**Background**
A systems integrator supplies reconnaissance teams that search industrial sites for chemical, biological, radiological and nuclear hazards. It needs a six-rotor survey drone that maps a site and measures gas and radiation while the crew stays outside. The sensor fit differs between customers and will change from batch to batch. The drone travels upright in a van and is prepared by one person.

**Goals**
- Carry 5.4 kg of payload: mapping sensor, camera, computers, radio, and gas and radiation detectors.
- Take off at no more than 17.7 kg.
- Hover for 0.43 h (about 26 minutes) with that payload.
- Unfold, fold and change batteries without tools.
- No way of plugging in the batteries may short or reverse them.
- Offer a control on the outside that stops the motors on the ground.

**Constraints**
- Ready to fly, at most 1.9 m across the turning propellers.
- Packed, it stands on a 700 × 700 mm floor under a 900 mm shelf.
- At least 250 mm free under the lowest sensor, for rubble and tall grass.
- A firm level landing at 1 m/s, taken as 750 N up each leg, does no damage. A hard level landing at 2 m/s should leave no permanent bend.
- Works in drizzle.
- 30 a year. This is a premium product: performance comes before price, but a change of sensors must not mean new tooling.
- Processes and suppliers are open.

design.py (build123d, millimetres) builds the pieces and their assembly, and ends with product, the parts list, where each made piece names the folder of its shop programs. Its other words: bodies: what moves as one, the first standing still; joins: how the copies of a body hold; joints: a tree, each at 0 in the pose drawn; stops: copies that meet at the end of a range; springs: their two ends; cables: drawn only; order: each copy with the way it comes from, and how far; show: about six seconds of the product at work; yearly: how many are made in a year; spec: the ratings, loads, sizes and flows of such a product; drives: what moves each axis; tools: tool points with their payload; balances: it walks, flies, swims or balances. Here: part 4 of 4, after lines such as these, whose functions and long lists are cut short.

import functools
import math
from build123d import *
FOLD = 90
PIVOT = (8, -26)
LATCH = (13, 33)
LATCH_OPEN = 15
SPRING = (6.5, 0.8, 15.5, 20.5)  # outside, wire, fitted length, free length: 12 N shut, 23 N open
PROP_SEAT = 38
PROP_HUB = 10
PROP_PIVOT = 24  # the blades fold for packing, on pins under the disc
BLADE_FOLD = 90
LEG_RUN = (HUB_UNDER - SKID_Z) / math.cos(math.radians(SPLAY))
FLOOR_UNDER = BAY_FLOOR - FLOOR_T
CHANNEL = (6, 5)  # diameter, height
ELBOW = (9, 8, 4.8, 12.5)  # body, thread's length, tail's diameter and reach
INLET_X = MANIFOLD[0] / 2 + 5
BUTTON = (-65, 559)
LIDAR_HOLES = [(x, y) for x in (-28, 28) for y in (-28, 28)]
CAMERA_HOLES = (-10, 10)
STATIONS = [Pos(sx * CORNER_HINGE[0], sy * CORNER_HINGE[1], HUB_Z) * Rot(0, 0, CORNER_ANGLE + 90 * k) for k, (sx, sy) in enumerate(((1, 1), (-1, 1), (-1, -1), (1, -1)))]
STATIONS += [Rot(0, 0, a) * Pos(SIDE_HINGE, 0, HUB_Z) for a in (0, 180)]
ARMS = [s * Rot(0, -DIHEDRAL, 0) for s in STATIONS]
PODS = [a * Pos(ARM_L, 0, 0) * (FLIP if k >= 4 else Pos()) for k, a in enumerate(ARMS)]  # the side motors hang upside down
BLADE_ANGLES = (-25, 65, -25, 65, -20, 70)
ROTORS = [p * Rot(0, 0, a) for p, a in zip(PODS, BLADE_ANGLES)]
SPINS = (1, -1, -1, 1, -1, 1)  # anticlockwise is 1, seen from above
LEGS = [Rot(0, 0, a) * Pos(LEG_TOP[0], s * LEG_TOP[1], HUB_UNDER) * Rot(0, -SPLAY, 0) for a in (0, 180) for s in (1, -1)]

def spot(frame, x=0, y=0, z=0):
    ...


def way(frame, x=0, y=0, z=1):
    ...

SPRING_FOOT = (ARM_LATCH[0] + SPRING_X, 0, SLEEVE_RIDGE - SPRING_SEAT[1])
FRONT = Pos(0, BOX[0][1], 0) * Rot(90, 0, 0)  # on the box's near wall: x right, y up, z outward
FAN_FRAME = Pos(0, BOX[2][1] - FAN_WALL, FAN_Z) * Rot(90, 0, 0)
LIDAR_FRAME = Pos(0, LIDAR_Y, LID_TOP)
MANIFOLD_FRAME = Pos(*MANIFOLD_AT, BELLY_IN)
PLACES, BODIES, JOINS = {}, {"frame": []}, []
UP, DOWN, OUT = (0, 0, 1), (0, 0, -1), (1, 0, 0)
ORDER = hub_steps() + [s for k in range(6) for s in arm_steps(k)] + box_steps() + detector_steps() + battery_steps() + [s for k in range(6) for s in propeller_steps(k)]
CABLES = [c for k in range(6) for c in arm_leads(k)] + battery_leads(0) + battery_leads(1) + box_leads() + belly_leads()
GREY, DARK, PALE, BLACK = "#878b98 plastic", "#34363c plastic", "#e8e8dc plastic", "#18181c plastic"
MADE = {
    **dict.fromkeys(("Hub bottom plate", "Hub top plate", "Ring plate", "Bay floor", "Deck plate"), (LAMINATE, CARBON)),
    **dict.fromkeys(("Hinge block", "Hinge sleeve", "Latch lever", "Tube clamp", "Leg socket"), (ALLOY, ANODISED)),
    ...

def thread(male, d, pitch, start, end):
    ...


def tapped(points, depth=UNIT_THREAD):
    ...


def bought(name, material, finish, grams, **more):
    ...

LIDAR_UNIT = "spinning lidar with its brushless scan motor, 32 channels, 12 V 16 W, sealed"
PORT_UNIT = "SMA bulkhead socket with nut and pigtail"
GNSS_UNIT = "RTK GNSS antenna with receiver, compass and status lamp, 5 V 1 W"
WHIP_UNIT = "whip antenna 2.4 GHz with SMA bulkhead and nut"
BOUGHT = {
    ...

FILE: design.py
    "Antenna nut": bought(WHIP_UNIT, "brass", "brass", 0.5, threads=[thread(False, 6.35, 0.706, (0, 0, 0), (0, 0, 2))]),
    "Spare port": bought(PORT_UNIT, "gold-plated brass", "brass", 3, threads=[thread(True, 6.35, 0.706, (0, 0, 0), (-8, 0, 0))]),
    "Spare port nut": bought(PORT_UNIT, "brass", "brass", 0.5, threads=[thread(False, 6.35, 0.706, (0, 0, 0), (0, 0, 2))]),
    "Camera": bought("machine-vision camera 29 mm with lens, USB 3, 5 V 2 W", "aluminium", "#28282c paint", 45, threads=tapped([(0, y) for y in CAMERA_HOLES])),
    "Camera plug": bought("USB 3 plug, right-angle", "PVC and steel", "#3858b8 plastic", 6),
    "Camera micro plug": bought("USB 3 Micro-B plug", "PVC and steel", BLACK, 3),
    "Power plug": bought("latching DC plug, right-angle, 12 V 3 A", "PVC and brass", "#2c2c30 plastic", 4),
    "Lidar base": bought(LIDAR_UNIT, "aluminium", "#dededa paint", 190, threads=tapped(LIDAR_HOLES)),
    "Lidar window": bought(LIDAR_UNIT, "PC", "#101018 plastic", 34),
    "Lidar cap": bought(LIDAR_UNIT, "aluminium", "#dededa paint", 130),
    "Lidar head": bought(LIDAR_UNIT, "aluminium and glass", BLACK, 140),
    "GNSS antenna": bought(GNSS_UNIT, "ASA", "#2a2e38 plastic", 60),
    "GNSS lamp": bought(GNSS_UNIT, "PC", "#70e0a0 plastic", 0.1),
}


def arm_joints(k):
    n, station, pod = k + 1, STATIONS[k], PODS[k]
    blades = BODIES[f"blade {2 * n - 1}"] + BODIES[f"blade {2 * n}"]
    return [
        {"name": f"fold {n}", "type": "hinge", "on": "frame", "moves": f"arm {n}", "at": spot(station, PIVOT[0], 0, PIVOT[1]), "axis": way(station, 0, 1, 0),
         "range": [0, FOLD], "after": packed(k), "holds_by": [f"Latch lever-{n}", f"Hinge block-{n}"]},
        {"name": f"latch {n}", "type": "hinge", "on": f"arm {n}", "moves": f"latch {n}", "at": spot(station, LATCH[0], 0, LATCH[1]), "axis": way(station, 0, 1, 0), "range": [0, LATCH_OPEN]},
        {"name": f"rotor {n}", "type": "hinge", "on": f"arm {n}", "moves": f"rotor {n}", "at": spot(pod), "axis": way(pod)},
        *[{"name": f"blade {2 * k + m + 1}", "type": "hinge", "on": f"rotor {n}", "moves": f"blade {2 * k + m + 1}", "at": spot(ROTORS[k], s * PROP_PIVOT, 0, PROP_SEAT + PROP_HUB / 2), "axis": way(pod),
           "range": [-BLADE_FOLD, BLADE_FOLD], "holds_by": [blades[m], f"Propeller hub-{n}"]} for m, s in enumerate((1, -1))],
    ]


def packed(k):
    """Before an arm folds, its latch is pressed, its hub turned crosswise, and both blades are laid along the tube."""
    return {f"latch {k + 1}": LATCH_OPEN, f"rotor {k + 1}": 90 - BLADE_ANGLES[k], f"blade {2 * k + 1}": BLADE_FOLD, f"blade {2 * k + 2}": -BLADE_FOLD}


def each(joint, angle, count=6):
    return {f"{joint} {n + 1}": angle for n in range(count)}


def spin(turns):
    return {f"rotor {k + 1}": 360 * turns * SPINS[k] * (1 if k < 4 else -1) for k in range(6)}


PEAK_THRUST = 80  # newtons from one rotor at 1,500 W
LANDING = 750  # newtons up each leg in a firm landing, at 1 m/s
product = {
    "name": "Six-rotor CBRN survey drone",
    "yearly": 30,
    "pieces": {**{name: {"folder": name.lower().replace(" ", "_"), "material": material, "finish": finish} for name, (material, finish) in MADE.items()}, **BOUGHT},
    "bodies": BODIES,
    "joins": JOINS,
    "joints": [j for k in range(6) for j in arm_joints(k)] + [
        {"name": "lidar scan", "type": "hinge", "on": "frame", "moves": "lidar head", "at": spot(LIDAR_FRAME, z=20), "axis": UP},
        {"name": "fan", "type": "hinge", "on": "frame", "moves": "fan", "at": spot(FAN_FRAME, z=5), "axis": way(FAN_FRAME)},
        {"name": "stop button", "type": "slide", "on": "frame", "moves": "stop button", "at": spot(FRONT, *BUTTON), "axis": way(FRONT, *DOWN), "range": [0, 1.5]},
    ],
    "stops": [s for n in range(1, 7) for s in ({"joint": f"fold {n}", "at": 0, "between": [f"Hinge sleeve-{n}", f"Hinge block-{n}"]},
                                               {"joint": f"latch {n}", "at": 0, "between": [f"Latch lever-{n}", f"Hinge sleeve-{n}"]},
                                               {"joint": f"latch {n}", "at": LATCH_OPEN, "between": [f"Latch lever-{n}", f"Hinge sleeve-{n}"]})]
    + [{"joint": f"fold {n}", "at": FOLD, "between": [f"Hinge sleeve-{n}", f"Hinge block-{n}"]} for n in range(1, 7)],
    "springs": [{"copy": f"Latch spring-{k + 1}", "from": [f"arm {k + 1}", spot(a, *SPRING_FOOT)], "to": [f"latch {k + 1}", spot(a * Pos(0, 0, SPRING[2]), *SPRING_FOOT)]} for k, a in enumerate(ARMS)],
    # 0.056 N m/A: 14 A gives 0.8 N m, 34 A (1,500 W) gives 1.9 N m; 6,300 rpm at most
    "drives": [{"joint": f"rotor {n}", "by": [f"Stator-{n}", f"Magnet ring-{n}"], "rated": 0.8, "peak": 1.9, "speed": 37800} for n in range(1, 7)]
    + [{"joint": "lidar scan", "by": ["Lidar base-1", "Lidar head-1"], "rated": 0.02, "peak": 0.05, "speed": 7200}],
    "tools": [{"on": "Bay floor-1", "at": [0, 0, FLOOR_UNDER], "payload_kg": 5.4}],
    "balances": True,
    "cables": CABLES,
    "order": ORDER,
    "show": [
        {"move": {joint: angle for k in range(6) for joint, angle in packed(k).items()}, "seconds": 0.7},
        {"move": each("fold", FOLD), "seconds": 1},
        {"move": each("fold", 0), "seconds": 1},
        {"move": {**each("latch", 0), **each("blade", 0, 12)}, "seconds": 0.5},
        {"light": True, "seconds": 0.3},
        {"move": {**spin(6), "lidar scan": 1440, "fan": 1440}, "seconds": 2.8, "steady": True},
    ],
    "spec": {
        "grams": 17700,  # take-off mass with packs and payload
        "volts": 44.4,
        "watts": 2000,
        "run_hours": 0.43,
        "loads": [{"on": f"Motor bell-{k + 1}", "newtons": PEAK_THRUST, "way": way(ARMS[k]), "at": spot(PODS[k], z=PROP_SEAT)} for k in (3, 4)]
        + [{"on": "Skid tee-2", "newtons": LANDING, "way": UP, "at": spot(LEGS[1], z=-LEG_RUN)}],
        "flows": [{"of": "air", "bar": 0.05, "in": spot(MANIFOLD_FRAME, INLET_X, 0, -5), "out": spot(MANIFOLD_FRAME, -INLET_X, 2 - ELBOW[3], CHANNEL[1]), "bore": 2}],
    },
}
